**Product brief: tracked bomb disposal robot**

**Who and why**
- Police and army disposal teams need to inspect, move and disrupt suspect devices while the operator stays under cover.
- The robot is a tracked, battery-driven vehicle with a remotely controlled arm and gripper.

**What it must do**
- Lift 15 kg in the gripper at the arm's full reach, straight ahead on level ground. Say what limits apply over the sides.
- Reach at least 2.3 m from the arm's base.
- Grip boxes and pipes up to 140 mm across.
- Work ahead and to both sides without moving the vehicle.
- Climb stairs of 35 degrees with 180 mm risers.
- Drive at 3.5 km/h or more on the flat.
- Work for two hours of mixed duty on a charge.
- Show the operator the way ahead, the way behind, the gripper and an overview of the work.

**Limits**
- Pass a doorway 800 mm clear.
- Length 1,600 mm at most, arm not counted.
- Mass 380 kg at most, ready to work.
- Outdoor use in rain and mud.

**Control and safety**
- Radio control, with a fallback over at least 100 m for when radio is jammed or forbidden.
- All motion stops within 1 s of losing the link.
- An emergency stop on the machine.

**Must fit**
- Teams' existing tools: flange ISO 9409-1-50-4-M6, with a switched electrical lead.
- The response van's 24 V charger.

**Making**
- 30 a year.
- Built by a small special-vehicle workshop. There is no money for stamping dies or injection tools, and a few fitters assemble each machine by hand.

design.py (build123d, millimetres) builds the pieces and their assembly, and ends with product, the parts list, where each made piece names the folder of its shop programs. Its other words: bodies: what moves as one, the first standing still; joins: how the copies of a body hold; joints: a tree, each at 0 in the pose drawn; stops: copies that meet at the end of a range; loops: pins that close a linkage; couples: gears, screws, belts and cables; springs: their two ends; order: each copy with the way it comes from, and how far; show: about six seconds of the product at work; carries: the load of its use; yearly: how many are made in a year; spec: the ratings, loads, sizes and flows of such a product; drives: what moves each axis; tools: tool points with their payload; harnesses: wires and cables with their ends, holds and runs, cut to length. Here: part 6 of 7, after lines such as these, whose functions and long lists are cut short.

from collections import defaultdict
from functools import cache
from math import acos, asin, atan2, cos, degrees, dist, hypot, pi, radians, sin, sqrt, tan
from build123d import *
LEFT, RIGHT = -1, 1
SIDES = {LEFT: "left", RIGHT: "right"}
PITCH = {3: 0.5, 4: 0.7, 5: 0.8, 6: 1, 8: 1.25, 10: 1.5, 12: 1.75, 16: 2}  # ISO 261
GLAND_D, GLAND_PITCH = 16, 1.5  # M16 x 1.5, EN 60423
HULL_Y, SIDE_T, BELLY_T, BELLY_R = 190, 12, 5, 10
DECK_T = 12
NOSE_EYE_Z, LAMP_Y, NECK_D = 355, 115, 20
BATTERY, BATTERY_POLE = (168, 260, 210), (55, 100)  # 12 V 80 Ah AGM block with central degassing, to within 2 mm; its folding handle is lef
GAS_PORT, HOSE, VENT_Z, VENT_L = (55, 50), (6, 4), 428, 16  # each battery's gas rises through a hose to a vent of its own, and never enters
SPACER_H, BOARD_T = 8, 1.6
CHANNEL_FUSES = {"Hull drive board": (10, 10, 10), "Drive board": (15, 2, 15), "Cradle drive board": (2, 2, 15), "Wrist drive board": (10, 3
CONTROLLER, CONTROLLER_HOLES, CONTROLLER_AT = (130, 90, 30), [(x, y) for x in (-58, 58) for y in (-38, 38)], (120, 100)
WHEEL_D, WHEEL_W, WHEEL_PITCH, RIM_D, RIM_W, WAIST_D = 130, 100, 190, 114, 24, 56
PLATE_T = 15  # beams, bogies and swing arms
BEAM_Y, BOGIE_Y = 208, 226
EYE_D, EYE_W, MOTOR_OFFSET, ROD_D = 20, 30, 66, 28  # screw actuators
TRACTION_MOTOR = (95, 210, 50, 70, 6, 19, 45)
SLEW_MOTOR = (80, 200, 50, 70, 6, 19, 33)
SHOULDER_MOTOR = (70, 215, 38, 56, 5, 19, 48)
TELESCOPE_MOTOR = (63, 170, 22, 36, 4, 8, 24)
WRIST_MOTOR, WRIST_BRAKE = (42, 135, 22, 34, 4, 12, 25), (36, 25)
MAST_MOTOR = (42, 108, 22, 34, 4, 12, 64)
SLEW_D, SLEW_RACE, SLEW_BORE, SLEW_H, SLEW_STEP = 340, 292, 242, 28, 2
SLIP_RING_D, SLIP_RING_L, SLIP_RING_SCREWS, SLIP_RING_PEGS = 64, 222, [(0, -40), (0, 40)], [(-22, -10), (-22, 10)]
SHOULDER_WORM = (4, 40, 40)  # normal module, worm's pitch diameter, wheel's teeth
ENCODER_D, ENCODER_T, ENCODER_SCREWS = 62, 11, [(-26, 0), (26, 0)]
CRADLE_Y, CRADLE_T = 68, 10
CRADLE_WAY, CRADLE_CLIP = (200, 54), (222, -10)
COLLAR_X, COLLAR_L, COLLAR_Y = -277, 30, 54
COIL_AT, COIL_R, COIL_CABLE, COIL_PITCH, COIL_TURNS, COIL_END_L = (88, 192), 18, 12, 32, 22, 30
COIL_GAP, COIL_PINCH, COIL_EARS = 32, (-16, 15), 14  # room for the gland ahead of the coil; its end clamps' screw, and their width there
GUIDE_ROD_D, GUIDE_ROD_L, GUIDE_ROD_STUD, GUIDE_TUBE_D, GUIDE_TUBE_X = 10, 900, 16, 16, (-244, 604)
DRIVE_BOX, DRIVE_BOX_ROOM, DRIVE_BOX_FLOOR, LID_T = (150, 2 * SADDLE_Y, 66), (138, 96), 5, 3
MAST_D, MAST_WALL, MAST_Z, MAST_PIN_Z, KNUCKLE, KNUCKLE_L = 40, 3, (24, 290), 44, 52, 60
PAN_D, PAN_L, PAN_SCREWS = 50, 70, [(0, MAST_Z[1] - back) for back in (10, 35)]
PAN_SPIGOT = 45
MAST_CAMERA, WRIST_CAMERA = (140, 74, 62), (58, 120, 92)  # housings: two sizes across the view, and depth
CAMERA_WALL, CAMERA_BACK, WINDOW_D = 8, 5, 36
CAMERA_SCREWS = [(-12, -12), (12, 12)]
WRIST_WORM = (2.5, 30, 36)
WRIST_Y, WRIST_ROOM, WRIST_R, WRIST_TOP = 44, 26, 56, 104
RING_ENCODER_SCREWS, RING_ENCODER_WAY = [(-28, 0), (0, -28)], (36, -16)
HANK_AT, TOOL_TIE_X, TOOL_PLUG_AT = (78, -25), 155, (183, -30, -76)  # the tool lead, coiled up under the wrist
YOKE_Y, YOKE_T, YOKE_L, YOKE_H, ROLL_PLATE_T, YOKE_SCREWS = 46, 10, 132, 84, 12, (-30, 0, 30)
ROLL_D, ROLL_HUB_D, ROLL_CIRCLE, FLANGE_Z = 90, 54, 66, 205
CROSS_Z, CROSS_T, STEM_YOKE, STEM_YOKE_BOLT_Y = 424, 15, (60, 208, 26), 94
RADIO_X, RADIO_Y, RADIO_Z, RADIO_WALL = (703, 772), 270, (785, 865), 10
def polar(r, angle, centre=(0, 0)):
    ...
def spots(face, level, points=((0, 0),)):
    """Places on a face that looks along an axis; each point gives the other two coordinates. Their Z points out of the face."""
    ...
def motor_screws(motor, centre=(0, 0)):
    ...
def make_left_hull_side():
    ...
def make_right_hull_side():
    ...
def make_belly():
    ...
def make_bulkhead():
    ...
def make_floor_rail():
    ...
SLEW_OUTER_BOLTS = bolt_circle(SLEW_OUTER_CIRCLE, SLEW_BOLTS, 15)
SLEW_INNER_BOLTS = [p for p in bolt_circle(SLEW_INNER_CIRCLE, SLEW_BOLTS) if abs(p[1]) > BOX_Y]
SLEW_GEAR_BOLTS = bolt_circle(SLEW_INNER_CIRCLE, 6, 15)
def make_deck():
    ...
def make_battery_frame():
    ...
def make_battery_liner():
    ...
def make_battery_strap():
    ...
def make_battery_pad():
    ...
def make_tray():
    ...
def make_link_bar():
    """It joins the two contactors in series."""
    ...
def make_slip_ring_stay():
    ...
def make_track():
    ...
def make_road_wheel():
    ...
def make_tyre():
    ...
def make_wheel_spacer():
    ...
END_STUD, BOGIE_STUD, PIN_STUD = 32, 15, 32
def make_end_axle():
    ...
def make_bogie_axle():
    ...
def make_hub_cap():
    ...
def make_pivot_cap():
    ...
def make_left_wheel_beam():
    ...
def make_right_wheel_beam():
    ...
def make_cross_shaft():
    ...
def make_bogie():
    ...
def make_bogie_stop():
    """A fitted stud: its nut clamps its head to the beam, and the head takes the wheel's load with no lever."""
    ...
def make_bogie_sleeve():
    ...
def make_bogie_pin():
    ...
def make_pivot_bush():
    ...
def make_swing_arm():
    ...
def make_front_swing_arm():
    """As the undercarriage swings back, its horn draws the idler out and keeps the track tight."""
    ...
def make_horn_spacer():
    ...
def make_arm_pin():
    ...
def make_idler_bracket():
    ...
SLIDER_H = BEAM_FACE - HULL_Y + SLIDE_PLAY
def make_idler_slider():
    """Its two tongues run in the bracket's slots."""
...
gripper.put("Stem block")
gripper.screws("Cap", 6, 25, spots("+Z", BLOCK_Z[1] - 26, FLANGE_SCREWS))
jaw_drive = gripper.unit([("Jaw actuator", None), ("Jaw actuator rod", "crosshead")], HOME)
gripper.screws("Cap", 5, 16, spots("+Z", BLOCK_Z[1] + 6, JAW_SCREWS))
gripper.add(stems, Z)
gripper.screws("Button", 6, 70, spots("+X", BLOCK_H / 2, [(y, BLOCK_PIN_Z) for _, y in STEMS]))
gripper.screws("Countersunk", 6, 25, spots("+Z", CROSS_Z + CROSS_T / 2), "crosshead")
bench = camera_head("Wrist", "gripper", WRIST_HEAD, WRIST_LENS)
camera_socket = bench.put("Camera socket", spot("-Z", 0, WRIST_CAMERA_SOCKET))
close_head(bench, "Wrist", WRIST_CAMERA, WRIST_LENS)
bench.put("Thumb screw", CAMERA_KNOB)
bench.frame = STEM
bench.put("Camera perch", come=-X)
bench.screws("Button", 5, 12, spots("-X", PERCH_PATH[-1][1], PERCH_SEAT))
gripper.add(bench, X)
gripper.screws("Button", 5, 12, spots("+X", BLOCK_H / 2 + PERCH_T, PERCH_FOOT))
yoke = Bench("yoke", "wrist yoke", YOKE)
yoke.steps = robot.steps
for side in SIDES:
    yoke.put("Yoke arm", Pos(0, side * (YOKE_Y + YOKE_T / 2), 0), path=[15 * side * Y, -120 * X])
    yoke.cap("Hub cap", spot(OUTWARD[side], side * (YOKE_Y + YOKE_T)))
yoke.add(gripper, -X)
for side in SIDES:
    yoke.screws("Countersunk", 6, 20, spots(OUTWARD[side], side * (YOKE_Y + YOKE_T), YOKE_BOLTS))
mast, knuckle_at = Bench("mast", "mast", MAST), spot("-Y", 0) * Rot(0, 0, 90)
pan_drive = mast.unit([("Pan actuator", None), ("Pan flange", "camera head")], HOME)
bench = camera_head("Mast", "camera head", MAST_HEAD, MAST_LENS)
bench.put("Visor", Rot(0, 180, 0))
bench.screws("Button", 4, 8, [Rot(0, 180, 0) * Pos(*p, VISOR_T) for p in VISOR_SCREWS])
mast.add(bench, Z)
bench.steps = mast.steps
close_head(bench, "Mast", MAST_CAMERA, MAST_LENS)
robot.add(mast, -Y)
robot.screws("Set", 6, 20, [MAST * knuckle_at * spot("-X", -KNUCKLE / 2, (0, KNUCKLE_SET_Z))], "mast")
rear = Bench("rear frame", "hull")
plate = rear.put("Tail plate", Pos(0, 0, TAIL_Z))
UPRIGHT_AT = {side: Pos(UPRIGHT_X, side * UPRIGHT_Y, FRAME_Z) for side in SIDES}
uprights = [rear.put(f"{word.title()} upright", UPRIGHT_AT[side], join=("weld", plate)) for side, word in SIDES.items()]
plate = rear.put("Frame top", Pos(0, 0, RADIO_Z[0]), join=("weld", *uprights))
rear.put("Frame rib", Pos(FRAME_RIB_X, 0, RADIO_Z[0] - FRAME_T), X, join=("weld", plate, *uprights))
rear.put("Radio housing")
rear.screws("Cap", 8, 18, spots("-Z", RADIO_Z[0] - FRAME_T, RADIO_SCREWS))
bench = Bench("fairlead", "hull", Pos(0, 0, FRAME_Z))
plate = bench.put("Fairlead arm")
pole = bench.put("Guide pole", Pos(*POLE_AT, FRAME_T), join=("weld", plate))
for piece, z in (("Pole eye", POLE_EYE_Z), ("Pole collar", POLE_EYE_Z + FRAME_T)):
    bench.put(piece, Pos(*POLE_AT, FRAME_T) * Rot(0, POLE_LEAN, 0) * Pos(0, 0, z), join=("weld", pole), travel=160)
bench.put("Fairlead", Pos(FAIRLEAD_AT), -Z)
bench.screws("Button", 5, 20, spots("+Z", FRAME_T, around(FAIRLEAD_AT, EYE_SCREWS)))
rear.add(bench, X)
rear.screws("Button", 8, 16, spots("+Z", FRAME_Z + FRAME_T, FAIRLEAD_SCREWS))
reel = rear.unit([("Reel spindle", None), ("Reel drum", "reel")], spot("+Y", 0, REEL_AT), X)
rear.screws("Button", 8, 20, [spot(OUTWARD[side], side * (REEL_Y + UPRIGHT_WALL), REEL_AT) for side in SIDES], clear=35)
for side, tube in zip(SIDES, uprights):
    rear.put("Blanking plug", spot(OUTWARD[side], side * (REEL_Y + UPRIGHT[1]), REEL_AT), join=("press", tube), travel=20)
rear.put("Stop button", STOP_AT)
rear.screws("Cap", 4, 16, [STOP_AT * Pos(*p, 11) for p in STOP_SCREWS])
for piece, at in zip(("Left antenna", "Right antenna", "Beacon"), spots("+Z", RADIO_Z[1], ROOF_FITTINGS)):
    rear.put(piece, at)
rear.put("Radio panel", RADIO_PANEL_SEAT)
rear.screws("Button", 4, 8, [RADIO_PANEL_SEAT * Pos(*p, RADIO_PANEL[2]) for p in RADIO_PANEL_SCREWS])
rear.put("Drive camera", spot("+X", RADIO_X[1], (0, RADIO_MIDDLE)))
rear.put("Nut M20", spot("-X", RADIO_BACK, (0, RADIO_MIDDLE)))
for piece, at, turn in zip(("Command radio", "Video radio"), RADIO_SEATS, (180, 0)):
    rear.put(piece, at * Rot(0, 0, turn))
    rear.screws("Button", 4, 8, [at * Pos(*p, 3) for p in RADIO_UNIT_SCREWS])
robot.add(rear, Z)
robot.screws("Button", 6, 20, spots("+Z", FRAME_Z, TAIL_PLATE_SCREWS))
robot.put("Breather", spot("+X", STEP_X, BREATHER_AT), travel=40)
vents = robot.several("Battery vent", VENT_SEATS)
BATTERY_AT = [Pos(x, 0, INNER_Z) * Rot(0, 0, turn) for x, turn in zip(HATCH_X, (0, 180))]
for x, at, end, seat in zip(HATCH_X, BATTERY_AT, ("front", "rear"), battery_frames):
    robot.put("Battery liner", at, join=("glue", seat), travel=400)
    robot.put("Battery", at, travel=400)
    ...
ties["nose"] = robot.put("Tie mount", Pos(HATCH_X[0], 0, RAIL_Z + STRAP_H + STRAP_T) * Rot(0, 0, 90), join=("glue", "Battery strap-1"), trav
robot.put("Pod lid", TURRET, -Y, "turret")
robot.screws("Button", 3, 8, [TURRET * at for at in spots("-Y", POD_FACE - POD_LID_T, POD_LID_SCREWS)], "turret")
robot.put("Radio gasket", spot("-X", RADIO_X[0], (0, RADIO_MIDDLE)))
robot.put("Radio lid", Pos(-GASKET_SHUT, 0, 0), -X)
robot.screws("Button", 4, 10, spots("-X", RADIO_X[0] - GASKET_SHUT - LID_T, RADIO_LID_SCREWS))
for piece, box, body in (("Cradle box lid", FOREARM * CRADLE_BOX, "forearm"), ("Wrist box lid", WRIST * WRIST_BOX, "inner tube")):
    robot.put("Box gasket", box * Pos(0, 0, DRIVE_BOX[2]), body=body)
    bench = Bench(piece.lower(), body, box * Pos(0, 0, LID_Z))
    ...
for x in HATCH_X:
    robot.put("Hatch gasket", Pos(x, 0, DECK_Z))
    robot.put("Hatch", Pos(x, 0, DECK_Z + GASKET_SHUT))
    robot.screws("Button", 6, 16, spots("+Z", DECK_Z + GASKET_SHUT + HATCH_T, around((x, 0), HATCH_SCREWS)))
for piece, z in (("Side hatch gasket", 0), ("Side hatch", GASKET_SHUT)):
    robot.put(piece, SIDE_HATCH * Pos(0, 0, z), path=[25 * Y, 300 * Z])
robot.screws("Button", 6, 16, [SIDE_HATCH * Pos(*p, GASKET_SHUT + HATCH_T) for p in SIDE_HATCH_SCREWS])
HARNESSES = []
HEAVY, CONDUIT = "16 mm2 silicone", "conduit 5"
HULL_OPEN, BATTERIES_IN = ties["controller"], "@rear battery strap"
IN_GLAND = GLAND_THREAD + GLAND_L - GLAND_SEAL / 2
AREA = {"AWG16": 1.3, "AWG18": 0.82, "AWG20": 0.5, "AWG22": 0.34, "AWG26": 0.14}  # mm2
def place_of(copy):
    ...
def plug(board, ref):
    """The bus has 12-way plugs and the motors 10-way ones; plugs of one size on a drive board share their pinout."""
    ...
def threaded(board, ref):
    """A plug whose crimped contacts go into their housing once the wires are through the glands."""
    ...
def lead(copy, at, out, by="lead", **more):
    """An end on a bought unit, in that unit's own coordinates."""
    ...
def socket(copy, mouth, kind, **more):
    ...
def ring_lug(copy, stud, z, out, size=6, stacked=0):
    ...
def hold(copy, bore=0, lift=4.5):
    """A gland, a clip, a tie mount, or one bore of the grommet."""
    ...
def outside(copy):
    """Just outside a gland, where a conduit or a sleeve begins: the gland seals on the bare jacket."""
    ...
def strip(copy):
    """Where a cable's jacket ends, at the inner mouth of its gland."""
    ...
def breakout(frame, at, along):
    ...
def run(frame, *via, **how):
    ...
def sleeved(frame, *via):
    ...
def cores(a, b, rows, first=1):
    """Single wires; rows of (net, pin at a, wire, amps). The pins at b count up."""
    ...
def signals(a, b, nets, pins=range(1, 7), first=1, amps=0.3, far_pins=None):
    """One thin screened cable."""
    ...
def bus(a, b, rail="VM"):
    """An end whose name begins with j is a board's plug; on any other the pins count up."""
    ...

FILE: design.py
def motor_wires(a, b, channel, amps, brake=True, first=1, inline=False):
    """Motor, encoder and brake on one channel of a drive board, or on from a socket, pin to pin; over 5 A the motor takes two contacts a pole."""
    poles = [("A", 1, "red"), ("B", 5, "blue")] + [("A", 6, "red"), ("B", 10, "blue")] * (amps > 5)
    pins = range(first, first + 10) if inline else [pin for _, pin, _ in poles] + [3, 8, 4, 9, 2, 7]
    motor = cores(a, b, [(f"M{channel}{pole}", pin, f"AWG{16 if amps > 12 else 18 if amps > 5 else 20} PTFE {colour}", 2 * amps / len(poles)) for (pole, _, colour), pin in zip(poles, pins)], first)
    return motor + signals(a, b, f"+5V GND ENC_A{channel} ENC_B{channel}" + f" VB BRAKE{channel}" * brake, pins[len(poles):], first + len(poles))


def conductors(lines):
    """Each wire and each core of the lines, as a single wire."""
    for line in lines:
        if isinstance(line, list):
            yield line
        else:
            yield from ([net, f"{line['from']}.{p}", f"{line['to']}.{q}", f"AWG26 PTFE {colour}", amps] for net, p, q, colour, amps in line["cores"])


def jacketed(d, lines, stripped=False, booted=False):
    """The lines as one round hybrid cable, on which a gland seals; its signal cores lie in a screen (C).
    Stripped, its jacket begins at the end x; booted, it ends at y, in a glued shrink boot."""
    rows, tails, sizes = [], [], defaultdict(int)
    for k, (net, a, b, wire, amps) in enumerate(conductors(lines), 1):
        gauge, _, colour = wire.split()
        if stripped:
            tails.append([net, a, f"x.{k}", wire, amps])
            a = f"x.{k}"
        if booted:
            tails.append([net, f"y.{k}", b, wire, amps])
            b = f"y.{k}"
        (start, p), (end, q) = a.split("."), b.split(".")
        rows.append([net, p, q, f"{colour} {AREA[gauge]} mm2", amps])
        sizes[AREA[gauge]] += 1
    make_up = "+".join(f"({count}x{area})C" if area == AREA["AWG26"] else f"{count}x{area}" for area, count in sizes.items())
    return tails + [{"kind": f"{make_up} PUR robot cable", "d": d, "from": start, "to": end, "cores": rows}]


def harness(name, after, ends, holds, runs, lines):
    HARNESSES.append({"name": name, "after": after, "ends": ends, "holds": holds, "runs": runs,
                      "wires": [line for line in lines if isinstance(line, list)], "cables": [line for line in lines if isinstance(line, dict)]})


def heavy_lead(name, net, colour, a, b, *via, holds=None, amps=70, after=HULL_OPEN):
    harness(name, after, {"a": a, "b": b}, holds or {}, [run(HOME, "a", *via, "b")], [[net, "a.1", "b.1", f"{HEAVY} {colour}", amps]])


def battery_pole(battery, side, out):
    return {**ring_lug(f"Battery-{battery}", (BATTERY_POLE[0], side * BATTERY_POLE[1]), BATTERY[2], out), "after": BATTERIES_IN}


def controller_stud(name, out, stacked=0):
    return ring_lug("Traction controller-1", CONTROLLER_STUDS[name], CONTROLLER[2], out, 5, stacked)


def contactor_stud(number, stud, out, stacked=0):
    return ring_lug(f"Contactor-{number}", CONTACTOR_STUDS[stud], CONTACTOR_H, out, stacked=stacked)


def tap_stud(rail, stud, out):
    return ring_lug("Tap fuses-1", TAP_STUDS[rail][stud], FUSE_H, out, 5)


# Battery circuit
heavy_lead("Battery link", "MID", "blue", battery_pole(1, RIGHT, X), battery_pole(2, LEFT, X), 165, "t1", 230, "t2", 175, holds={"t1": hold(ties["link front"]), "t2": hold(ties["link rear"])})
heavy_lead("Battery minus", "GND", "black", battery_pole(1, LEFT, X + Y), controller_stud("B-", -X - Y), 320, (-165, -40, 290), (-160, 10, 190), "t", 155, holds={"t": hold(ties["minus"])})
heavy_lead("Battery plus", "PLUS", "red", battery_pole(2, RIGHT, X), ring_lug("Main fuse-1", FUSE_STUDS[1], FUSE_H, X + Y), 225, (215, -90, 300), (218, -45, 215))
heavy_lead("Isolator feed", "FUSED", "red", ring_lug("Main fuse-1", FUSE_STUDS[0], FUSE_H, -X - Y), ring_lug("Isolator-1", ISOLATOR_STUDS[1], -ISOLATOR_H, X), 310, (145, -162, 220), (120, -165, 350), "t", 185, holds={"t": hold(ties["isolator"])})
heavy_lead("Contactor feed", "BAT", "red", ring_lug("Isolator-1", ISOLATOR_STUDS[0], -ISOLATOR_H, -X), contactor_stud(1, 0, -X - Y), 250, (-190, -158, 370), (-165, -165, 290), "t", 130, holds={"t": hold(ties["contactor"])})
heavy_lead("Controller feed", "VM", "red", contactor_stud(2, 0, -Y), controller_stud("B+", X - 2 * Y, 2), 107, "t", 96, holds={"t": hold(ties["controller"])})
heavy_lead("Logic tap", "BAT", "red", contactor_stud(1, 0, X + 2 * Y, 2), tap_stud("BAT", 0, -X - 2 * Y), 94, amps=3)
heavy_lead("Bus tap", "VM", "red", controller_stud("B+", -Y), tap_stud("VM", 0, Y), 59, amps=22)
harness("Main board feed", HULL_OPEN, {"j": plug(0, "J1"), "bat": tap_stud("BAT", 1, -X - Y), "vm": tap_stud("VM", 1, -X), "gnd": controller_stud("B-", -Y - X / 3, 2)},
        {"y": breakout(HOME, (28, -52, 164), X + 2 * Y)}, [run(HOME, "j", 34, "y"), run(HOME, "j", 70, "bat"), run(HOME, "y", 64, "vm"), run(HOME, "y", 140, (32, 5, 166), "gnd")],
        [["BAT", "j.1", "bat.1", "1.5 mm2 silicone orange", 3], ["VM", "j.2", "vm.1", "6 mm2 silicone red", 22], ["GND", "j.3", "gnd.1", "6 mm2 silicone black", 25]])
harness("Charge", HULL_OPEN, {"s": lead("Charge socket-1", (0, 0, -NECK_L), -Z, pitch=5), "plus": ring_lug("Main fuse-1", FUSE_STUDS[2], FUSE_H, Y), "minus": controller_stud("B-", -X, 4)},
        {"t1": hold(ties["charge rear"]), "t2": hold(ties["charge front"])},
        [sleeved(HOME, "s", 315, (520, -100, 385), (460, -105, 392), (420, -150, 360), "t1", 200, "t2"), run(HOME, "t2", 225, (152, -120, 250), (155, -62, 200), "plus"), run(HOME, "t2", 370, (90, -100, 270), (60, 0, 215), (35, 55, 185), "minus")],
        [["CHARGE", "s.1", "plus.1", "4 mm2 silicone red", 15], ["GND", "s.2", "minus.1", "4 mm2 silicone black", 15]])

for k, (end, vent) in enumerate(zip(("Front", "Rear"), vents)):
    harness(f"{end} gas hose", BATTERIES_IN, {"a": lead(f"Battery-{k + 1}", (*GAS_PORT, BATTERY[2] + VENT_L), Z, "fitting"), "b": lead(vent, (0, 0, -VENT_L), -Z, "fitting")}, {},
            [run(BATTERY_AT[k], "a", 190, (20, GAS_PORT[1], 285), "b")], [{"kind": f"PU hose {HOSE[0]}x{HOSE[1]}", "d": HOSE[0], "from": "a", "to": "b"}])

# Hull
harness("First contactor coil", "@electronics tray", {"j": plug(0, "J5"), "k": lead("Contactor-1", (-22, 0, 42), -X)}, {}, [run(HOME, "j", 45, "k")], signals("j", "k", "STOP COIL1 GND K1_OPEN"))
harness("Second contactor coil", "@electronics tray", {"j": plug(0, "J6"), "k": lead("Contactor-2", (0, 22, 25), Y)}, {}, [run(HOME, "j", 155, (20, -145, 172), (95, -150, 165), "k")], signals("j", "k", "STOP COIL2 GND K2_OPEN"))
harness("Hull bus", "@electronics tray", {"j": plug(0, "J2"), "j2": plug(1, "J2")}, {}, [run(HOME, "j", 190, (-95, 0, 215), "j2", cover="ties")], bus("j", "j2", "V_HULL>VM"))
harness("Controller bus", "@electronics tray", {"j": plug(0, "J4"), "c": socket("Traction controller-1", CONTROLLER_HEADERS[0], "Micro-Fit 2x3")}, {},
        [run(HOME, "j", 330, (-75, -35, 190), (-20, -25, 190), (25, 90, 200), (65, 128, 205), "c")], signals("j", "c", "+24V GND CANH CANL STOP"))


def traction_harness(side, via):
    mark, x = SIDES[side][0].upper(), CONTROLLER_AT[0] + CONTROLLER_HEADERS[side].position.X
    harness(f"{SIDES[side].title()} traction", HULL_OPEN,
            {"m": lead(traction[side][0], (20, 0, -TRACTION_MOTOR[1]), -Z, pitch=4), "a": controller_stud(f"{mark}1", Y), "b": controller_stud(f"{mark}2", Y), "s": socket("Traction controller-1", CONTROLLER_HEADERS[side], "Micro-Fit 2x3")},
            {"t": hold(ties[f"{SIDES[side]} traction"], lift=8), "y": breakout(HOME, (x, 135, 225), Z + 0.3 * X)},
            [run(HOME, "m", *via, "y", cover="braid"), run(HOME, "y", 75, "a"), run(HOME, "y", 75, "b"), run(HOME, "y", 120, (x, 168, 180), "s")],
            [[f"{mark}1", "m.1", "a.1", f"{HEAVY} red", 69], [f"{mark}2", "m.2", "b.1", f"{HEAVY} blue", 69], *signals("s", "m", f"+5V GND {mark}_A {mark}_B VB {mark}_BRAKE", first=3)])


traction_harness(LEFT, (240, (425, 140, 325), (360, 169, 295), "t", 185, (170, 148, 268)))
traction_harness(RIGHT, (170, (470, -140, 220), "t", 495, (290, -169, 240), (224, -135, 245), (221, 0, 250), (205, 95, 258)))
GEOMETRY_LEAD = ((-MOTOR_OFFSET, 0, ACTUATOR_MOTOR_END), Z)
harness("Left geometry", HULL_OPEN, {"j": threaded(1, "J5"), "m": lead(geometry[LEFT][0], *GEOMETRY_LEAD)}, {"t1": hold(ties["geometry"]), "t2": hold(ties["left geometry"]), "g": hold(hull_glands[LEFT])},
        [run(HOME, "j", 165, (-25, 62, 210), "t1", 230, (10, -65, 192), (8, -140, 210), "t2", 150, (16, -150, 320), "g", 220, (45, -275, 315), "m")], jacketed(7, motor_wires("j", "m", 3, 6, False)))
harness("Right geometry", HULL_OPEN, {"j": threaded(1, "J3"), "m": lead(geometry[RIGHT][0], *GEOMETRY_LEAD)}, {"t": hold(ties["right geometry"]), "g": hold(hull_glands[RIGHT])},
        [run(HOME, "j", 130, "t", 150, (16, 150, 320), "g", 220, (45, 275, 315), "m")], jacketed(7, motor_wires("j", "m", 1, 6, False)))
harness("Slew", "@deck", {"j": plug(1, "J4"), "m": lead(slew_drive[0], (-SLEW_MOTOR[0] / 2, 0, 40 - SLEW_MOTOR[1]), -X)}, {}, [sleeved(HOME, "j", 260, (-25, 90, 228), (70, 25, 232), "m")], motor_wires("j", "m", 2, 8))
harness("Slip ring feed", "@deck", {"j": plug(0, "J3"), "r": lead("Slip ring stator-1", (0, -18, -SLIP_RING_L), -Z)}, {}, [run(HOME, "j", 135, "r", cover="ties")], bus("j", "r", "V_ARM>VM"))
NECK_PLUG = (NECK_HEADER, "JST PH 3")
harness("Nose", BATTERIES_IN, {"j": plug(0, "J7"), "c": socket("Drive camera-1", *NECK_PLUG), "l": socket("Drive lamp-1", *NECK_PLUG), "r": socket("Drive lamp-2", *NECK_PLUG)}, {"t": hold(ties["nose"])},
        [sleeved(HOME, "j", 320, (-142, -30, 250), (-165, 5, 345), "t"), run(HOME, "t", 95, "c"), run(HOME, "t", 160, (-315, -60, 352), "l"), run(HOME, "t", 160, (-315, 60, 352), "r")],
        signals("j", "c", "VA GND NOSE_CAM", (1, 5, 2)) + signals("j", "l", "VA LAMP", (3, 7)) + signals("j", "r", "VA LAMP", (4, 8)))

# Rear frame; its harnesses rise inside the uprights
UP_FRAME = Vector(UPRIGHT_SLOPE, 0, 1)
RADIOS = {LEFT: "Command radio-1", RIGHT: "Video radio-1"}
RADIO_PLUGS = {side: socket(RADIOS[side], RADIO_HEADER, "JST XH 4", fitted_in_place=True) for side in SIDES}
harness("Left upright", "@rear frame", {"j": threaded(0, "J8"), "radio": RADIO_PLUGS[LEFT], "reel": lead(reel[0], (0, REEL_LEAD, -REEL_Y), -Z)},
        {"t1": hold(ties["left frame front"]), "t2": hold(ties["left frame rear"]), "y": breakout(UPRIGHT_AT[LEFT], (10, 0, 20), UP_FRAME)},
        [sleeved(HOME, "j", 225, (-60, -150, 260), "t1", 325, "t2", 295, (430, -162, 390), (560, -160, 388), "y"), run(UPRIGHT_AT[LEFT], "y", 75, "reel"), run(UPRIGHT_AT[LEFT], "y", 485, (15, 0, 100), (125, 0, 345), (132, 0, 385), "radio")],
        signals("j", "radio", "+12V GND RADIO_TX RADIO_RX", (1, 6, 2, 7)) + signals("j", "reel", "+12V GND PDO PDI", (3, 8, 4, 9)) + signals("j", "reel", "REEL_VIDEO GND", (5, 10), 5))
harness("Right upright", "@rear frame", {"j": threaded(0, "J9"), "radio": RADIO_PLUGS[RIGHT], "stop": lead("Stop button-1", (0, 0, 0), -Z), "cam": socket("Drive camera-2", *NECK_PLUG), "lamp": socket("Beacon-1", BEACON_HEADER, "JST PH 2")},
        {"t1": hold(ties["right frame front"]), "t2": hold(ties["right frame rear"]), "y": breakout(UPRIGHT_AT[RIGHT], (10, 0, 20), UP_FRAME), "z": breakout(HOME, (*RADIO_WAYS[1], RADIO_Z[0] + 12), Z)},
        [sleeved(HOME, "j", 490, (-90, -100, 235), (-110, 0, 245), (-100, 120, 250), "t1", 395, (40, 166, 380), "t2", 295, (430, 162, 390), (560, 160, 388), "y"), run(UPRIGHT_AT[RIGHT], "y", 105, (42, 0, 80), "stop"),
         run(UPRIGHT_AT[RIGHT], "y", 405, (15, 0, 100), (125, 0, 345), "z", cover="ties"), run(HOME, "z", 60, "radio"), run(HOME, "z", 75, "lamp"), run(HOME, "z", 200, (720, 125, 828), (722, 30, 826), "cam")],
        signals("j", "radio", "+12V GND RADIO_VIDEO", (1, 6, 2), amps=0.7) + signals("j", "cam", "VA GND TAIL_CAM", (3, 8, 7)) + signals("j", "lamp", "+12V BEACON", (4, 9)) + signals("j", "stop", "+24V STOP", (5, 10), amps=0.4))
for side, word in SIDES.items():
    harness(f"{word.title()} antenna", "@rear frame", {"a": lead(f"{word.title()} antenna-1", (0, 0, -RADIO_WALL), -Z), "r": socket(RADIOS[side], RADIO_SMA, "SMA", exit=list(side * Y))}, {},
            [run(HOME, "a", 165, (726, side * 218, 824), "r")], [{"kind": "coax RG316", "d": 2.5, "from": "a", "to": "r", "amps": 0.2}])

# Turret and lower link
harness("Turret feed", "@turret board", {"r": lead("Slip ring rotor-1", (0, SLIP_RING_D / 2 - 7, -45), Y), "j": plug(2, "J1")}, {}, [run(HOME, "r", 220, (-15, 68, 425), (-65, 68, 365), (-98, 48, 358), "j", cover="ties")], bus("r", "j"))
harness("Shoulder", "@turret board", {"j": plug(2, "J3"), "m": lead(shoulder_drive[0], (0, SHOULDER_MOTOR[0] / 2, 50 - SHOULDER_MOTOR[1]), Y)}, {},
        [sleeved(HOME, "j", 300, (-95, 48, 410), (-50, 85, 385), (45, 78, 335), "m")], motor_wires("j", "m", 1, 15))
harness("Shoulder encoder", "@left cheek", {"j": threaded(2, "J7"), "e": lead("Pivot encoder-1", (0, ENCODER_D / 2, ENCODER_T / 2), Y)}, {"g": hold(grommet, 2)},
        [run(HOME, "j", 300, (-90, -20, 452), (-88, -58, 458), (-50, -70, 460), (-14, -72, 485), "g", 105, "e")], signals("j", "e", "+5V GND SSI_CLK SSI2"))
ARM_PLUG = Pos(0, 0, SOCKET_L) * Rot(0, 0, -30)  # an angled plug, which clears the link with the elbow raised
harness("Arm", "@left cheek", {"j": threaded(2, "J2"), "x": {"by": "strip", "body": "turret", **breakout(HOME, (-74, -64, 392), Z)}, "box": socket(lid_socket, ARM_PLUG, "M17 9", exit=way(place_of(lid_socket) * ARM_PLUG, Y), after="@cradle box lid")},
        {"g": hold(grommet), "pod": hold(pod_glands[0]), "c1": hold(link_clips[0]), "c2": hold(link_clips[1])},
        [run(HOME, "j", 62, "x"), run(TURRET, "x", 150, (-30, -68, -208), "g", 345, (-32, -72, -85), (-92, -70, -55), (-112, -70, 10), "pod"),
         run(LINK, "pod", 405, (-70, -110, 235), (-50, -175, 230), (-15, -120, 225), "c1", 215, (-24, -64, 440), (4, -64, 480), "c2", 780, (38, -66, 320), (125, -66, 258), (260, -66, 272), (370, -70, 350), (420, -75, 470), "box")],
        jacketed(8, bus("j", "box"), True))
harness("Elbow", "@left cheek", {"j": threaded(2, "J5"), "m": lead(elbow_drive[0], *GEOMETRY_LEAD)}, {"g": hold(grommet, 1), "pod": hold(pod_glands[1]), "c": hold(link_clips[2])},
        [run(TURRET, "j", 190, (-78, -55, -232), (-40, -80, -212), (-3, -80, -175), "g", 352, (-32, -83, -85), (-92, -80, -55), (-124, -85, 10), "pod"),
         run(LINK, "pod", 490, (-80, -135, 270), (-35, -205, 255), (5, -140, 250), "c", 335, (-32, -64, 470), (6, -50, 520), (0, -8, 495), "m")],
        jacketed(7, motor_wires("j", "m", 3, 12)))

# Forearm
BOX = FOREARM * CRADLE_BOX
harness("Cradle feed", "@mast", {"s": lead(lid_socket, (0, 0, -6), -Z, pitch=0.8), "j": threaded(3, "J2")}, {}, [run(BOX, "s", 85, "j")], bus("s", "j"))
harness("Elbow encoder", "@mast", {"j": threaded(3, "J6"), "e": lead("Pivot encoder-2", (*polar(ENCODER_D / 2, -30), ENCODER_T / 2), Vector(polar(1, -30)))},
        {"g": hold(cradle_glands[0]), "y": outside(cradle_glands[0]), "c": hold(cradle_clip)},
        [run(BOX, "j", 55, (-50, -30, 42), "g", 15, "y"), run(FOREARM, "y", 170, (CRADLE_WAY[0], CRADLE_Y - 5, CRADLE_WAY[1]), (190, 92, 44), "c", 245, (165, 78, -72), (95, 78, -58), "e", cover=CONDUIT)], signals("j", "e", "+5V GND SSI_CLK SSI1"))
harness("Telescope", "@mast", {"j": threaded(3, "J5"), "x": strip(cradle_glands[1]), "m": lead(telescope_drive[0], (0, 0, -TELESCOPE_MOTOR[1]), -Z)}, {"g": hold(cradle_glands[1]), "can": hold(can_gland)},
        [run(BOX, "j", 57, "x"), run(FOREARM, "x", IN_GLAND, "g", 328, (226, -42, 52), (268, -49, 98), (274, -49, 170), (285, -25, 245), "can", 120, "m")], jacketed(7, motor_wires("j", "m", 3, 12, False), True))
harness("Coil feed", "@mast", {"j": threaded(3, "J1"), "x": strip(cradle_glands[2]), "c": lead(coil[2], (COIL_R, 0, COIL_END_L), Z)}, {"g": hold(cradle_glands[2])},
        [run(BOX, "j", 52, "x"), run(FOREARM, "x", IN_GLAND, "g", 310, (495, 45, 14), (535, 78, 18), (555, 92, 110), "c")], jacketed(8, bus("j", "c"), True))
harness("Mast motor", "@mast", {"j": threaded(3, "J3"), "x": strip(cradle_glands[3]), "m": lead(mast_drive[0], (MAST_MOTOR[0] / 2, 0, 22 - MAST_MOTOR[1]), X - Y)}, {"g": hold(cradle_glands[3])},
        [run(BOX, "j", 107, (0, -18, 56), "x"), run(FOREARM, "x", IN_GLAND, "g", 150, (515, 22, 50), "m")], jacketed(6, motor_wires("j", "m", 1, 1), True))
harness("Screw encoder", "@mast", {"j": threaded(3, "J7"), "e": lead("Pivot encoder-3", (0, 18, ENCODER_T), Z + 2 * Y)},
        {"g": hold(cradle_glands[4]), "y": outside(cradle_glands[4]), "z": outside(tail_gland), "tail": hold(tail_gland)},
        [run(BOX, "j", 180, (-45, 10, 50), (0, 13, 50), "g", 15, "y"), run(FOREARM, "y", 250, (560, -8, 35), (660, 0, 42), "z", cover=CONDUIT), run(FOREARM, "z", 15, "tail", 54, "e")], signals("j", "e", "+5V GND SSI_CLK SSI2"))
harness("Mast", "@mast", {"j": threaded(3, "J4"), "v": threaded(3, "J8"), "x": strip(cradle_glands[5]), "m": lead(pan_drive[0], (0, 0, MAST_Z[1] - PAN_SPIGOT), -Z)},
        {"g": hold(cradle_glands[5]), "t": {"tie": "Mast tube-1", "at": point(MAST, MAST_D / 2 + 4, 0, MAST_WAY_Z - 30), "along": way(MAST)}},
        [run(BOX, "j", 112, (0, 15, 58), "x"), run(BOX, "v", 152, (-40, 40, 50), (10, 42, 55), "x"), run(FOREARM, "x", IN_GLAND, "g", 350, (490, -45, 12), (520, -80, 20), (528, -96, 85), (470, -96, 135), "t"), run(MAST, "t", 165, (16, 0, MAST_WAY_Z), (0, 0, MAST_WAY_Z + 50), "m")],
        jacketed(7, motor_wires("j", "m", 2, 0.5, False) + signals("v", "m", "VA GND CAM", first=7), True))
harness("Mast camera", "@mast camera", {"r": lead(pan_drive[1], (0, 0, MAST_Z[1] + PAN_L), Z), "c": socket("Mast camera-1", camera_header(MAST_CAMERA), "JST PH 3")}, {}, [run(HOME, "r", 80, "c")], signals("r", "c", "VA GND CAM"))

# Wrist and gripper
BOX = WRIST * WRIST_BOX
harness("Wrist feed", "@mast", {"j": threaded(4, "J2"), "x": strip(wrist_glands[3]), "c": lead(coil[0], (COIL_R, 0, 0), -Z, pitch=0.5)}, {"g": hold(wrist_glands[3])},
        [run(BOX, "j", 52, "x"), run(BOX, "x", IN_GLAND, "g", COIL_GAP - GLAND_L + GLAND_SEAL / 2, "c")], jacketed(8, bus("j", "c"), True))
harness("Wrist motor", "@mast", {"j": threaded(4, "J3"), "x": strip(wrist_glands[1]), "m": lead(wrist_drive[0], (0, 0, -WRIST_MOTOR[1] - WRIST_BRAKE[1]), -Z)}, {"g": hold(wrist_glands[1])},
        [run(BOX, "j", 107, (0, -30, 56), "x"), run(WRIST, "x", IN_GLAND, "g", 175, (295, 75, 82), (303, 25, 72), "m")], jacketed(7, motor_wires("j", "m", 1, 7), True))
harness("Wrist encoder", "@mast", {"j": threaded(4, "J6"), "e": lead("Ring encoder stator-1", (*RING_ENCODER_WAY, 0), -Z)}, {"g": hold(wrist_glands[0]), "h": hold(encoder_gland)},
        [run(BOX, "j", 55, (-50, -30, 42), "g"), run(WRIST, "g", 150, (22, 94, 55), (34, 92, 5), "h", WRIST_Y - WRIST_ROOM + SMALL_GLAND_L - GLAND_SEAL / 2, "e")], signals("j", "e", "+5V GND SSI_CLK SSI1"))
harness("Roll socket", "@mast", {"j": threaded(4, "J4"), "k": threaded(4, "J5"), "v": threaded(4, "J8"), "s": lead(roll_socket, (0, 0, -6), -Z, pitch=0.5)}, {},
        [run(BOX, "j", 75, (-38, 22, 56), "s"), run(BOX, "k", 64, (-22, 28, 54), "s"), run(BOX, "v", 140, (-45, 0, 50), (-12, 12, 58), (-25, 38, 56), "s")],
        motor_wires("j", "s", 2, 3) + motor_wires("k", "s", 3, 1.5, False, 9) + signals("v", "s", "VA GND CAM", first=15))
harness("Roll", "@mast", {"p": socket(roll_socket, Pos(0, 0, SOCKET_L), "M17 17"), "m": lead(roll_drive[0], (*polar(ROLL_D / 2 - 3, 20), YOKE_L + 31), Vector(polar(1, 20)))}, {},
        [run(WRIST, "p", 290, (-40, 96, 22), (-125, 75, 48), (-192, 36, 18), "m")],
        jacketed(7.5, motor_wires("p", "m", 2, 3, inline=True) + motor_wires("p", "m", 3, 1.5, False, 9, True) + signals("p", "m", "VA GND CAM", (15, 16, 17), 15)))
harness("Gripper", "@mast", {"r": lead(roll_drive[1], (0, 0, FLANGE_Z), Z + X), "m": socket(jaw_drive[0], JAW_SOCKET, "M8 6", exit=way(STEM, -Y), fitted_in_place=True),
                             "c": socket(camera_socket, Pos(0, 0, 13), "M12 4", exit=way(STEM, -Y), fitted_in_place=True)}, {"y": breakout(STEM, (45, 0, 208), X)},
        [run(STEM, "r", 50, (15, 0, 213), "y"), sleeved(STEM, "y", 175, (62, -25, 208), (50, -55, 240), (40, -52, 276), "m"), sleeved(STEM, "y", 115, (72, -15, 210), (98, -25, 224), "c")],
        signals("r", "m", "M3A M3B +5V GND ENC_A3 ENC_B3", amps=1.2) + signals("r", "c", "VA GND CAM", (7, 8, 9)))
harness("Wrist camera", camera_socket, {"s": lead(camera_socket, (0, 0, -CAMERA_BACK), -Z), "c": socket("Wrist camera-1", camera_header(WRIST_CAMERA), "JST PH 3")}, {}, [run(HOME, "s", 75, "c")], signals("s", "c", "VA GND CAM"))
HANK = [(x, HANK_AT[1] - 3 - 6 * turn - angle / 60, z) for turn, r in enumerate((30, 40, 36)) for angle in range(30, 360, 15) for x, z in [polar(r, 90 + angle, (HANK_AT[0] + 6 * turn + angle / 60, -WRIST_R - 11 - r))]]
harness("Tool lead", "@mast", {"j": threaded(4, "J9"), "x": strip(wrist_glands[2]), "y": {"by": "strip", "body": "inner tube", **outside(wrist_glands[2])}, "tool": lead(tool_plug, (0, 0, 0), -Z, "M12 2", drawn=tool_plug)}, {"g": hold(wrist_glands[2]), "t": hold(tool_ties[0]), "t2": hold(tool_ties[1], lift=2)},
        [run(BOX, "j", 92, (-48, 25, 32), (-10, 38, 32), "x"), run(WRIST, "x", IN_GLAND, "g", 15, "y"), sleeved(WRIST, "y", 150, (150, 45, -75), "t"),
         run(WRIST, "t", 665, *HANK[:-5], (134, -40, -76), (141, -32, -66), "t2", cover="sleeve", dressed=True), sleeved(WRIST, "t2", 35, "tool")],
        jacketed(4, cores("j", "tool", [("TOOL", 1, "AWG22 PTFE black", 0.8), ("AUX", 2, "AWG22 PTFE grey", 0.8)]), True, True))


# ---- Pieces: materials, finishes, and what is bought

SHEET, ALLOY, STRONG = "aluminium 5052-H32", "aluminium 6061-T6", "aluminium 7075-T6"
PLATE, STEEL, TOUGH, STAINLESS, BRONZE = "structural steel S355", "steel C45", "alloy steel 42CrMo4", "stainless steel 304", "phosphor bronze"  # 42CrMo4 comes quenched and tempered
PAINT, BLACK, GREY, OLIVE = "#262a29 paint", "#232527 anodised", "#4b4f52 anodised", "#625f4a anodised"
BRIGHT, SATIN, ZINC, BLACKENED = "aluminium", "stainless steel", "zinc steel", "blackened steel"
MADE = [
    (SHEET, PAINT, "Left hull side, Right hull side, Belly, Bulkhead, Battery frame, Hatch, Side hatch, Link side, Front web, Back web, Left cradle side, Right cradle side, Hood, Hood lip, Lever lug, Tail plate, Frame top, Frame rib, Pod lid, Radio lid, Radio panel"),
    (SHEET, BLACK, "Camera perch, Mast bezel, Wrist bezel, Wrist box lid, Wrist top plate"),
    (SHEET, OLIVE, "Cradle box lid"),
    (SHEET, GREY, "Visor"),
    (SHEET, BRIGHT, "Battery strap, Tray, Slip ring stay, Board hanger, Hood cleat, Saddle shim, Box shim"),
    (ALLOY, PAINT, "Floor rail, Deck, Elbow boss, Left upright, Right upright, Radio housing, Left cheek, Right cheek, Cable pod, Link cover"),
    (ALLOY, BLACK, "Road wheel, Sprocket rim, Bearing housing, Drive case, Turret base, Motor plate, Slew bracket, Shoulder housing, Shoulder lid, Thrust cap, Saddle, Saddle cap, Wrist box, Mouth collar, Gear case, Gear lid, Tail cap, Motor can, Can end, Guide tube, Coil bracket, Mast knuckle, Mast tube, Mast camera housing, Wrist camera housing, Wrist housing, Wrist lid, Wrist cap, Wrist neck, Roll plate, Stem block, Stem yoke, Finger fork"),
    (ALLOY, GREY, "Outer tube, Inner tube, Guide knob"),
    (ALLOY, OLIVE, "Idler bracket, Cradle box"),
    (ALLOY, BRIGHT, "Can ring, Wheel spacer, Shaft spacer, Eye spacer, Thrust sleeve, Magnet holder, Finger pad"),
    (STRONG, BLACK, "Sprocket, Left wheel beam, Right wheel beam, Swing arm, Front swing arm, Yoke arm, Push rod"),
    (PLATE, PAINT, "Bogie, Bogie sleeve, Fairlead arm, Guide pole, Pole eye, Pole collar"),
    (STEEL, BLACKENED, "Cross shaft, Idler slider, Idler keeper, Horn spacer, Slew gear, Link hub, Worm coupling, Screw gear, Screw idler, Screw pinion"),
    (TOUGH, ZINC, "End axle, Bogie axle, Bogie pin, Bogie stop, Arm pin, Elbow pin, Base pin, Lever pin"),
    (TOUGH, BLACKENED, "Front post, Rear post, Sprocket shaft, Drive gear, Drive pinion, Slew pinion, Shoulder shaft, Wrist shaft, Crosshead"),
    (STAINLESS, SATIN, "Hub cap, Pivot cap, Sprocket ring, Stem tube, Guide rod, Pad shim, Finger link"),
    ("stainless steel 420", BLACKENED, "Finger"),
    (BRONZE, "bronze", "Pivot bush, Shoulder bush, Elbow bush, Mast stub"),
    ("copper", "tin", "Link bar"),
    ("PTFE", "dark grey plastic", "Wear pad"),
    ("acetal (POM)", "black plastic", "Screw steady, Fairlead"),
    ("PA12", "black plastic", "Front guide, Rear guide"),
    ("rubber NR", "black rubber", "Track, Tyre, Pad facing"),
    ("rubber CR", "black rubber", "Tube wiper"),
    ("foam", "black rubber", "Battery liner, Battery pad, Hatch gasket, Side hatch gasket, Box gasket, Radio gasket, Mast gasket, Wrist gasket"),
    ("acrylic", "clear", "Camera window"),
    ("FR4", "green plastic", ", ".join(["Main board", *CHANNEL_FUSES])),
]
PIECES = {name: {"folder": name.lower().replace(" ", "_"), "material": material, "finish": finish} for material, finish, names in MADE for name in names.split(", ")}


def threads(places, size, length, male=False, pitch=None):
    return [{"male": male, "d": size, "pitch": pitch or PITCH[size], "from": point(at), "to": point(at, 0, 0, -length)} for at in places]


def bought(name, parts, material="steel", finish=PAINT):
    """One bought unit; each of its parts is (piece, grams), with its threads if it has any."""
    for piece, grams, *tapped_holes in parts:
        PIECES[piece] = {"bought": name, "material": material, "finish": finish, "grams": grams, **({"threads": tapped_holes[0]} if tapped_holes else {})}


STANDARDS = {"Cap screw": "ISO4762", "Button screw": "ISO7380", "Countersunk screw": "ISO10642", "Set screw": "ISO4026", "Hexagon screw": "ISO4017", "Nut": "ISO4032", "Washer": "ISO7089", "Dowel": "ISO2338"}

for piece in PLACES:
    kind, _, size = piece.rpartition(" ")
    if kind in STANDARDS and piece not in PIECES:
        PIECES[piece] = {"bought": f"{STANDARDS[kind]} {size}", "finish": BLACKENED}
PIECES["Nut M20"]["bought"] = "ISO4035 M20x1.5"
for size, grams in (("5x14", 2), ("6x32", 7)):
    bought(f"hardened dowel pin ISO 8734 {size}", [(f"Dowel {size}", grams)], finish="steel")
PIECES["Encoder magnet"] = {"bought": "MAGNET 6x3"}
for name, number in (("Wheel", 6204), ("Screw", 6202), ("Idler", 608), ("Wrist", 6004)):
    PIECES[f"{name} bearing inner"], PIECES[f"{name} bearing outer"] = {"bought": f"BEARING {number}"}, {"bought": f"BEARING {number}"}
for name, kind, grams in (("Sprocket", "ball bearing 6006-2RS", 120), ("Thrust", "taper roller bearing 30205", 150), ("Worm", "angular contact ball bearing 7301", 60)):
    bought(kind, [(f"{name} bearing inner", grams / 3), (f"{name} bearing outer", 2 * grams / 3)], finish="steel")
for name, motor, kind, grams in (
    ("Traction", TRACTION_MOTOR, "DC motor 24 V 1.4 kW 4800 rpm with 20:1 gearhead, spring brake and encoder", 8000),
    ("Slew", SLEW_MOTOR, "DC motor 24 V 150 W 3000 rpm with 186:1 gearhead on taper roller bearings, 80 Nm slip clutch, spring brake and encoder", 4400),
    ("Shoulder", SHOULDER_MOTOR, "DC motor 24 V 300 W 3000 rpm with 75:1 gearhead, spring brake and encoder", 4200),
    ("Telescope", TELESCOPE_MOTOR, "DC motor 24 V 220 W 3000 rpm with encoder", 2100),
    ("Wrist", WRIST_MOTOR, "DC motor 24 V 150 W 6700 rpm with 74:1 gearhead, spring brake and encoder", 1080),
    ("Mast", MAST_MOTOR, "DC motor 24 V 15 W with 936:1 gearhead, spring brake and absolute SSI encoder on its output", 700),
):
    shaft_grams = round(pi / 4 * motor[5] ** 2 * (motor[6] + 25) * 0.00785)
    bought(kind, [(f"{name} motor", grams - shaft_grams, threads(spots("+Z", 0, motor_screws(motor)), motor[4], 12))])
    bought(kind, [(f"{name} motor shaft", shaft_grams)], finish="steel")
for name, kind, grams in (("Geometry", "linear actuator 24 V 6 kN, 200 mm stroke, self-locking, with end switches and encoder", 5200), ("Elbow", "ball screw linear actuator 24 V 250 W 12.5 kN, 200 mm stroke, with brake, end switches and encoder", 6000)):
    bought(kind, [(f"{name} actuator", 0.8 * grams)])
    bought(kind, [(f"{name} actuator rod", 0.2 * grams)], finish="chrome")
bought("linear actuator 24 V 30 W 3.5 kN, 30 mm stroke, self-locking, with end switches and encoder", [("Jaw actuator", 480), ("Jaw actuator rod", 70, threads(spots("+Z", CROSS_Z - CROSS_T / 2), 6, 14))])
bought("strain wave actuator size 20, hat type, 24 V 50 W, with 187 Nm cross roller bearing, brake, absolute SSI encoder and 12-way slip ring", [("Roll actuator", 1380, threads(spots("-Z", YOKE_L, ROLL_SCREWS), 6, 12)), ("Roll flange", 320, threads(spots("+Z", FLANGE_Z, FLANGE_SCREWS), 6, 6.8))])
bought("hollow-shaft rotary actuator 24 V 8 W 3 Nm, with absolute SSI encoder and 4-way slip ring", [("Pan actuator", 330, threads(spots("+Y", 17, PAN_SCREWS), 4, 34)), ("Pan flange", 80)], "aluminium", BRIGHT)
bought("four-point slewing ring 340 x 242 x 28, 4 kNm", [("Slewing ring outer", 4300, threads(spots("+Z", 0, SLEW_OUTER_BOLTS), 8, SLEW_H)),
       ("Slewing ring inner", 3700, threads(spots("+Z", -SLEW_STEP, SLEW_INNER_BOLTS), 10, SLEW_H) + threads(spots("+Z", -SLEW_STEP, SLEW_GEAR_BOLTS), 8, SLEW_H))], finish="steel")
bought("slip ring 10-way 15 A with a screened video pair and absolute CAN encoder", [("Slip ring rotor", 450), ("Slip ring stator", 650)], "aluminium")
bought("lead screw Tr20x4 with machined ends and round bronze nut", [("Lead screw", 1900, threads(spots("+Z", SCREW_END), 12, SCREW_END - SCREW_NUT_X + 1, True) + threads(spots("-Z", STEADY_X - STEADY_L), 6, 14)), ("Lead nut", 360, threads(LEAD_NUT_HOLES, 6, 11))], finish="steel")
for name, (module, _, teeth), worm_grams, wheel_grams in (("Shoulder", SHOULDER_WORM, 1030, 6400), ("Wrist", WRIST_WORM, 320, 1250)):
    bought(f"single-start worm module {module}, 16MnCr5, case-hardened and ground, with machined ends", [(f"{name} worm", worm_grams)], finish="steel")
    bought(f"throated worm wheel module {module}, {teeth} teeth, centrifugally cast CuSn12Ni2, with a hexagon bore", [(f"{name} wheel", wheel_grams)], "bronze", "bronze")
bought("endless open cord ply 2938 x 110, seven 2.8 mm aramid cords of 6.5 kN, dipped for bonding to rubber", [("Track cords", 130)], "fabric", "fabric")
PIECES["Track cords"]["flexible"] = True
bought("turnbuckle link 102 to 122 mm with two rod ends M10, ISO 12240-4, and lock nuts", [("Idler link", 160), ("Rod end ball", 17)], finish=BLACKENED)
bought("slotted shoulder screw DIN 923 M5x3", [("Shoulder screw", 4, threads([HOME], 5, 7, True))], finish=SATIN)
bought("knurled thumb screw DIN 464 M6x8", [("Thumb screw", 28, threads([HOME], 6, 8, True))], finish=BLACKENED)
bought("magnetic absolute encoder 5 V, multi-turn, IP67", [("Pivot encoder", 70)], "aluminium")
bought("absolute ring encoder 5 V", [("Ring encoder stator", 40), ("Ring encoder rotor", 25)], "aluminium")
bought("torque limiter coupling 12 x 12, 15 Nm, with a clamp hub", [("Torque limiter", 90)], finish="steel")
bought("double-lip shaft seal 38x55x8", [("Sprocket seal", 15)], "rubber NBR", "black rubber")
bought("lip shaft seal 20x30x5", [("Wrist seal", 4)], "rubber NBR", "black rubber")
bought("double-lip shaft seal 20x30x5", [("Screw seal", 4)], "rubber NBR", "black rubber")
bought("lip seal 282x290x8", [("Turret seal", 35)], "rubber NBR", "black rubber")
for piece, kind, grams in (("Drive key", "parallel key DIN 6885 B 8x7x25", 11), ("Sprocket key", "parallel key DIN 6885 B 8x7x36", 16), ("Shoulder key", "parallel key DIN 6885 A 6x6x22", 6), ("Wrist key", "parallel key DIN 6885 A 4x4x14", 2), ("Screw key", "parallel key DIN 6885 A 4x4x16", 2), ("Gear shim", "shim washer DIN 988 30x37x1", 3), ("Idler shim", "spacer ring 8x12x5.5", 3)):
    bought(kind, [(piece, grams)], finish="steel")
bought("stainless shim washer DIN 988 30x42x1", [("Elbow shim", 5)], STAINLESS, SATIN)
for bore, cables in ((3, "2 to 4"), (4, "2.5 to 5"), (6, "3 to 7"), (7, "4 to 8"), (8, "5 to 9")):
    bought(f"cable gland M16x1.5 for {cables} mm", [(f"Gland {bore}", 9, threads([HOME], GLAND_D, GLAND_THREAD, True, GLAND_PITCH))], "PA6", "black plastic")
bought("cable gland M8x1.25 for 2.5 to 3.5 mm", [("Encoder gland", 7, threads([HOME], 8, GLAND_THREAD, True))], "brass", "chrome")
for bore in (7, 8, 9):
    bought(f"rubber-lined cable clip {bore} mm", [(f"Cable clip {bore}", 6)], finish="black rubber")
bought("M12 panel socket 4-pin with leads, M16x1.5", [("Camera socket", 18, threads([HOME], GLAND_D, CAMERA_BACK, True, GLAND_PITCH))], "brass", "chrome")
for piece, kind in (("Arm socket", "9-pin, 4 x 14 A and 5 x 3.6 A"), ("Roll socket", "17-pin 3.6 A")):
    bought(f"M17 panel socket {kind}, with leads, M16x1.5", [(piece, 25, threads([HOME], GLAND_D, 6, True, GLAND_PITCH))], "brass", "chrome")
bought("M12 cable plug 2-pin, female", [("Tool plug", 14)], "PA6", "black plastic")
for piece, kind, grams in (("Blanking plug", "blanking plug for a 15 mm hole", 1), ("Tube plug", "blanking plug for an 11 mm bore", 1), ("Pod bush", "rubber cable bush 24 x 22 x 18", 2), ("Mast grommet", "open grommet for an 18 mm hole in a 3 mm wall", 1), ("Turret grommet", "slit three-hole sealing grommet for a 22 mm hole", 4)):
    bought(kind, [(piece, grams)], "rubber EPDM", "black rubber")
bought("membrane breather M16x1.5, IP67", [("Breather", 4, threads([HOME], GLAND_D, 10, True, GLAND_PITCH))], "PA6", "black plastic")
bought("bulkhead gas vent M16x1.5 with a flame arrester and a push-in fitting for 6 mm hose", [("Battery vent", 7, threads([HOME], GLAND_D, SIDE_T, True, GLAND_PITCH))], "PP", "black plastic")
bought("adhesive cable tie mount 20 x 20", [("Tie mount", 1)], "PA6", "black plastic")
bought("hexagon spacer M3x8, male and female", [("Board spacer", 2, threads([HOME], 3, 4, True) + threads(spots("+Z", SPACER_H), 3, 6))], "brass", "brass")
for parts, material in (([("Coiled cable", 500)], "TPU"), ([("Front coil end", 25), ("Rear coil end", 22)], "PA6")):
    bought("coiled cable 9-core PUR with a screened video pair, moulded slit end clamps and round jacketed leads", parts, material, "black rubber")
bought("sealed lead-acid AGM battery 12 V 80 Ah with central degassing, a flame arrester and a port for 6 mm hose", [("Battery", 24500)], "ABS", "dark grey plastic")
bought("twin DC motor controller 24 V 2 x 120 A peak, CAN, with brake outputs, a battery current limit and a stop input", [("Traction controller", 480)], "aluminium")
bought("contactor 24 V 150 A with a mirror contact", [("Contactor", 200, threads(spots("+Z", CONTACTOR_H + TERMINAL_H + 10, CONTACTOR_STUDS[1:]), 6, 10, True))], "PA6", "black plastic")  # the other stud's nut goes with its ring lug
bought("fuse block 58 V with an 80 A and a 20 A fuse on one inlet", [("Main fuse", 140)], "PA6", "black plastic")
bought("twin fuse holder 58 V with a 5 A and a 30 A fuse", [("Tap fuses", 70)], "PA6", "black plastic")
NECK_THREAD = threads([HOME], NECK_D, NECK_L, True, 1.5)
bought("battery isolator switch 150 A", [("Isolator", 140, threads(spots("+Z", DECK_T + 10), NECK_D, DECK_T + 10, True, 1.5))], "PA6", "black plastic")
bought("charge socket 2-pin 24 V 25 A with a sprung flap and leads, IP67", [("Charge socket", 80, NECK_THREAD)], "PA6", "light grey plastic")
bought("emergency stop switch 24 V 3 A in its box", [("Stop button", 60)], "PC", "#d9a520 plastic")
bought("sealed colour camera 24 V 2 W", [("Drive camera", 220, NECK_THREAD)], "aluminium", GREY)
bought("sealed LED lamp 24 V 6 W", [("Drive lamp", 90, NECK_THREAD)], "aluminium")
CAMERA_THREADS = threads(spots("-Z", 0, CAMERA_SCREWS), 3, 7)
bought("zoom camera module 24 V 3 W", [("Mast camera", 130, CAMERA_THREADS)], "aluminium")
bought("colour camera module with LED ring 24 V 3 W", [("Wrist camera", 140, CAMERA_THREADS)], "aluminium")
bought("UHF radio modem 12 V 5 W", [("Command radio", 110)], "aluminium", BRIGHT)
bought("video transmitter 12 V 8 W", [("Video radio", 110)], "aluminium", BRIGHT)
ROOF_THREAD = threads([HOME], GLAND_D, RADIO_WALL, True, GLAND_PITCH)
bought("sheathed antenna 50 ohm, 315 mm", [("Left antenna", 190, ROOF_THREAD)], "PA6", "black plastic")
bought("sheathed antenna 50 ohm, 410 mm", [("Right antenna", 220, ROOF_THREAD)], "PA6", "black plastic")
bought("LED status beacon 12 V 1 W", [("Beacon", 70, ROOF_THREAD)], "PC", "black plastic")
bought("fibre-optic cable reel 150 m with drag brake and 12 V media converter", [("Reel spindle", 700, threads(spots("+Z", REEL_Y) + spots("-Z", -REEL_Y), 8, 20)), ("Reel drum", 2600)], "aluminium", "#34382c paint")
for piece, planned in {
    "End axle": threads(spots("+Z", -3), 16, END_STUD - 3, True), "Bogie axle": threads(spots("+Z", -3), 12, BOGIE_STUD - 3, True),
    "Bogie": threads(spots("+Z", PLATE_T, [(-WHEEL_PITCH / 2, 0), (WHEEL_PITCH / 2, 0)]), 12, PLATE_T), "Idler slider": threads(spots("+Z", SLIDER_H), 16, SLIDER_H),
    "Cross shaft": threads(spots("+Z", BEAM_Y) + spots("-Z", -BEAM_Y), 16, 25),
    "Guide knob": threads(spots("+Z", -3), 10, KNOB_SHANK - 3, True), "Mouth collar": threads(spots("-Y", -COLLAR_Y), 10, 14),
    "Guide rod": threads([HOME], GUIDE_ROD_D, GUIDE_ROD_STUD, True), "Wrist box": threads(spots("+X", DRIVE_BOX[0] / 2, [ROD_SEAT]), GUIDE_ROD_D, 6),
}.items():
    PIECES[piece]["threads"] = planned


def copies(piece, shape):
    return [Part(shape.wrapped.Moved(at.wrapped)) for at in PLACES[piece]]


if __name__ == "__main__":
    assembly = Compound(children=[
        *copies("Belly", make_belly()),  # Belly
        *copies("Floor rail", make_floor_rail()),  # Floor rail
        *copies("Battery frame", make_battery_frame()),  # Battery frame
        *copies("Left hull side", make_left_hull_side()),  # Left hull side
        *copies("Right hull side", make_right_hull_side()),  # Right hull side
        *copies("Bulkhead", make_bulkhead()),  # Bulkhead
        *copies("Bearing housing", make_bearing_housing()),  # Bearing housing
        *copies("Shaft spacer", make_shaft_spacer()),  # Shaft spacer
        *copies("Sprocket shaft", make_sprocket_shaft()),  # Sprocket shaft
        *copies("Drive gear", make_drive_gear()),  # Drive gear
        *copies("Pivot cap", make_pivot_cap()),  # Pivot cap
        *copies("Drive case", make_drive_case()),  # Drive case
        *copies("Drive pinion", make_drive_pinion()),  # Drive pinion
        *copies("Tray", make_tray()),  # Tray
        *copies("Main board", make_main_board()),  # Main board
        *copies("Drive board", make_drive_board()),  # Drive board
        *copies("Hull drive board", make_hull_drive_board()),  # Hull drive board
        *copies("Cradle drive board", make_cradle_drive_board()),  # Cradle drive board
        *copies("Wrist drive board", make_wrist_drive_board()),  # Wrist drive board
        *copies("Slip ring stay", make_slip_ring_stay()),  # Slip ring stay
        *copies("Link bar", make_link_bar()),  # Link bar
        *copies("Left wheel beam", make_left_wheel_beam()),  # Left wheel beam
        *copies("Front post", make_front_post()),  # Front post
        *copies("Bogie stop", make_bogie_stop()),  # Bogie stop
        *copies("Bogie pin", make_bogie_pin()),  # Bogie pin
        *copies("Bogie", make_bogie()),  # Bogie
        *copies("Bogie sleeve", make_bogie_sleeve()),  # Bogie sleeve
        *copies("Pivot bush", make_pivot_bush()),  # Pivot bush
        *copies("Right wheel beam", make_right_wheel_beam()),  # Right wheel beam
        *copies("Cross shaft", make_cross_shaft()),  # Cross shaft
        *copies("Swing arm", make_swing_arm()),  # Swing arm
        *copies("Front swing arm", make_front_swing_arm()),  # Front swing arm
        *copies("End axle", make_end_axle()),  # End axle
        *copies("Bogie axle", make_bogie_axle()),  # Bogie axle
        *copies("Arm pin", make_arm_pin()),  # Arm pin
        *copies("Idler bracket", make_idler_bracket()),  # Idler bracket
        *copies("Idler slider", make_idler_slider()),  # Idler slider
        *copies("Idler keeper", make_idler_keeper()),  # Idler keeper
        *copies("Horn spacer", make_horn_spacer()),  # Horn spacer
        *copies("Sprocket", make_sprocket()),  # Sprocket
        *copies("Sprocket rim", make_sprocket_rim()),  # Sprocket rim
        *copies("Sprocket ring", make_sprocket_ring()),  # Sprocket ring
        *copies("Road wheel", make_road_wheel()),  # Road wheel
        *copies("Tyre", make_tyre()),  # Tyre
        *copies("Wheel spacer", make_wheel_spacer()),  # Wheel spacer
        *copies("Hub cap", make_hub_cap()),  # Hub cap
        *copies("Rear post", make_rear_post()),  # Rear post
        *copies("Track", make_track()),  # Track
        *copies("Battery liner", make_battery_liner()),  # Battery liner
        *copies("Battery strap", make_battery_strap()),  # Battery strap
        *copies("Battery pad", make_battery_pad()),  # Battery pad
        *copies("Shoulder housing", make_shoulder_housing()),  # Shoulder housing
        *copies("Shoulder bush", make_shoulder_bush()),  # Shoulder bush
        *copies("Shoulder shaft", make_shoulder_shaft()),  # Shoulder shaft
        *copies("Thrust sleeve", make_thrust_sleeve()),  # Thrust sleeve
        *copies("Thrust cap", make_thrust_cap()),  # Thrust cap
        *copies("Shoulder lid", make_shoulder_lid()),  # Shoulder lid
        *copies("Link side", make_link_side()),  # Link side
        *copies("Elbow boss", make_elbow_boss()),  # Elbow boss
        *copies("Front web", make_front_web()),  # Front web
        *copies("Eye spacer", make_eye_spacer()),  # Eye spacer
        *copies("Base pin", make_base_pin()),  # Base pin
        *copies("Back web", make_back_web()),  # Back web
        *copies("Link cover", make_link_cover()),  # Link cover
        *copies("Deck", make_deck()),  # Deck
        *copies("Slew gear", make_slew_gear()),  # Slew gear
        *copies("Slew bracket", make_slew_bracket()),  # Slew bracket
        *copies("Slew pinion", make_slew_pinion()),  # Slew pinion
        *copies("Turret base", make_turret_base()),  # Turret base
        *copies("Motor plate", make_motor_plate()),  # Motor plate
        *copies("Worm coupling", make_worm_coupling()),  # Worm coupling
        *copies("Board hanger", make_board_hanger()),  # Board hanger
        *copies("Link hub", make_link_hub()),  # Link hub
        *copies("Magnet holder", make_magnet_holder()),  # Magnet holder
        *copies("Left cheek", make_left_cheek()),  # Left cheek
        *copies("Cable pod", make_cable_pod()),  # Cable pod
        *copies("Right cheek", make_right_cheek()),  # Right cheek
        *copies("Hood", make_hood()),  # Hood
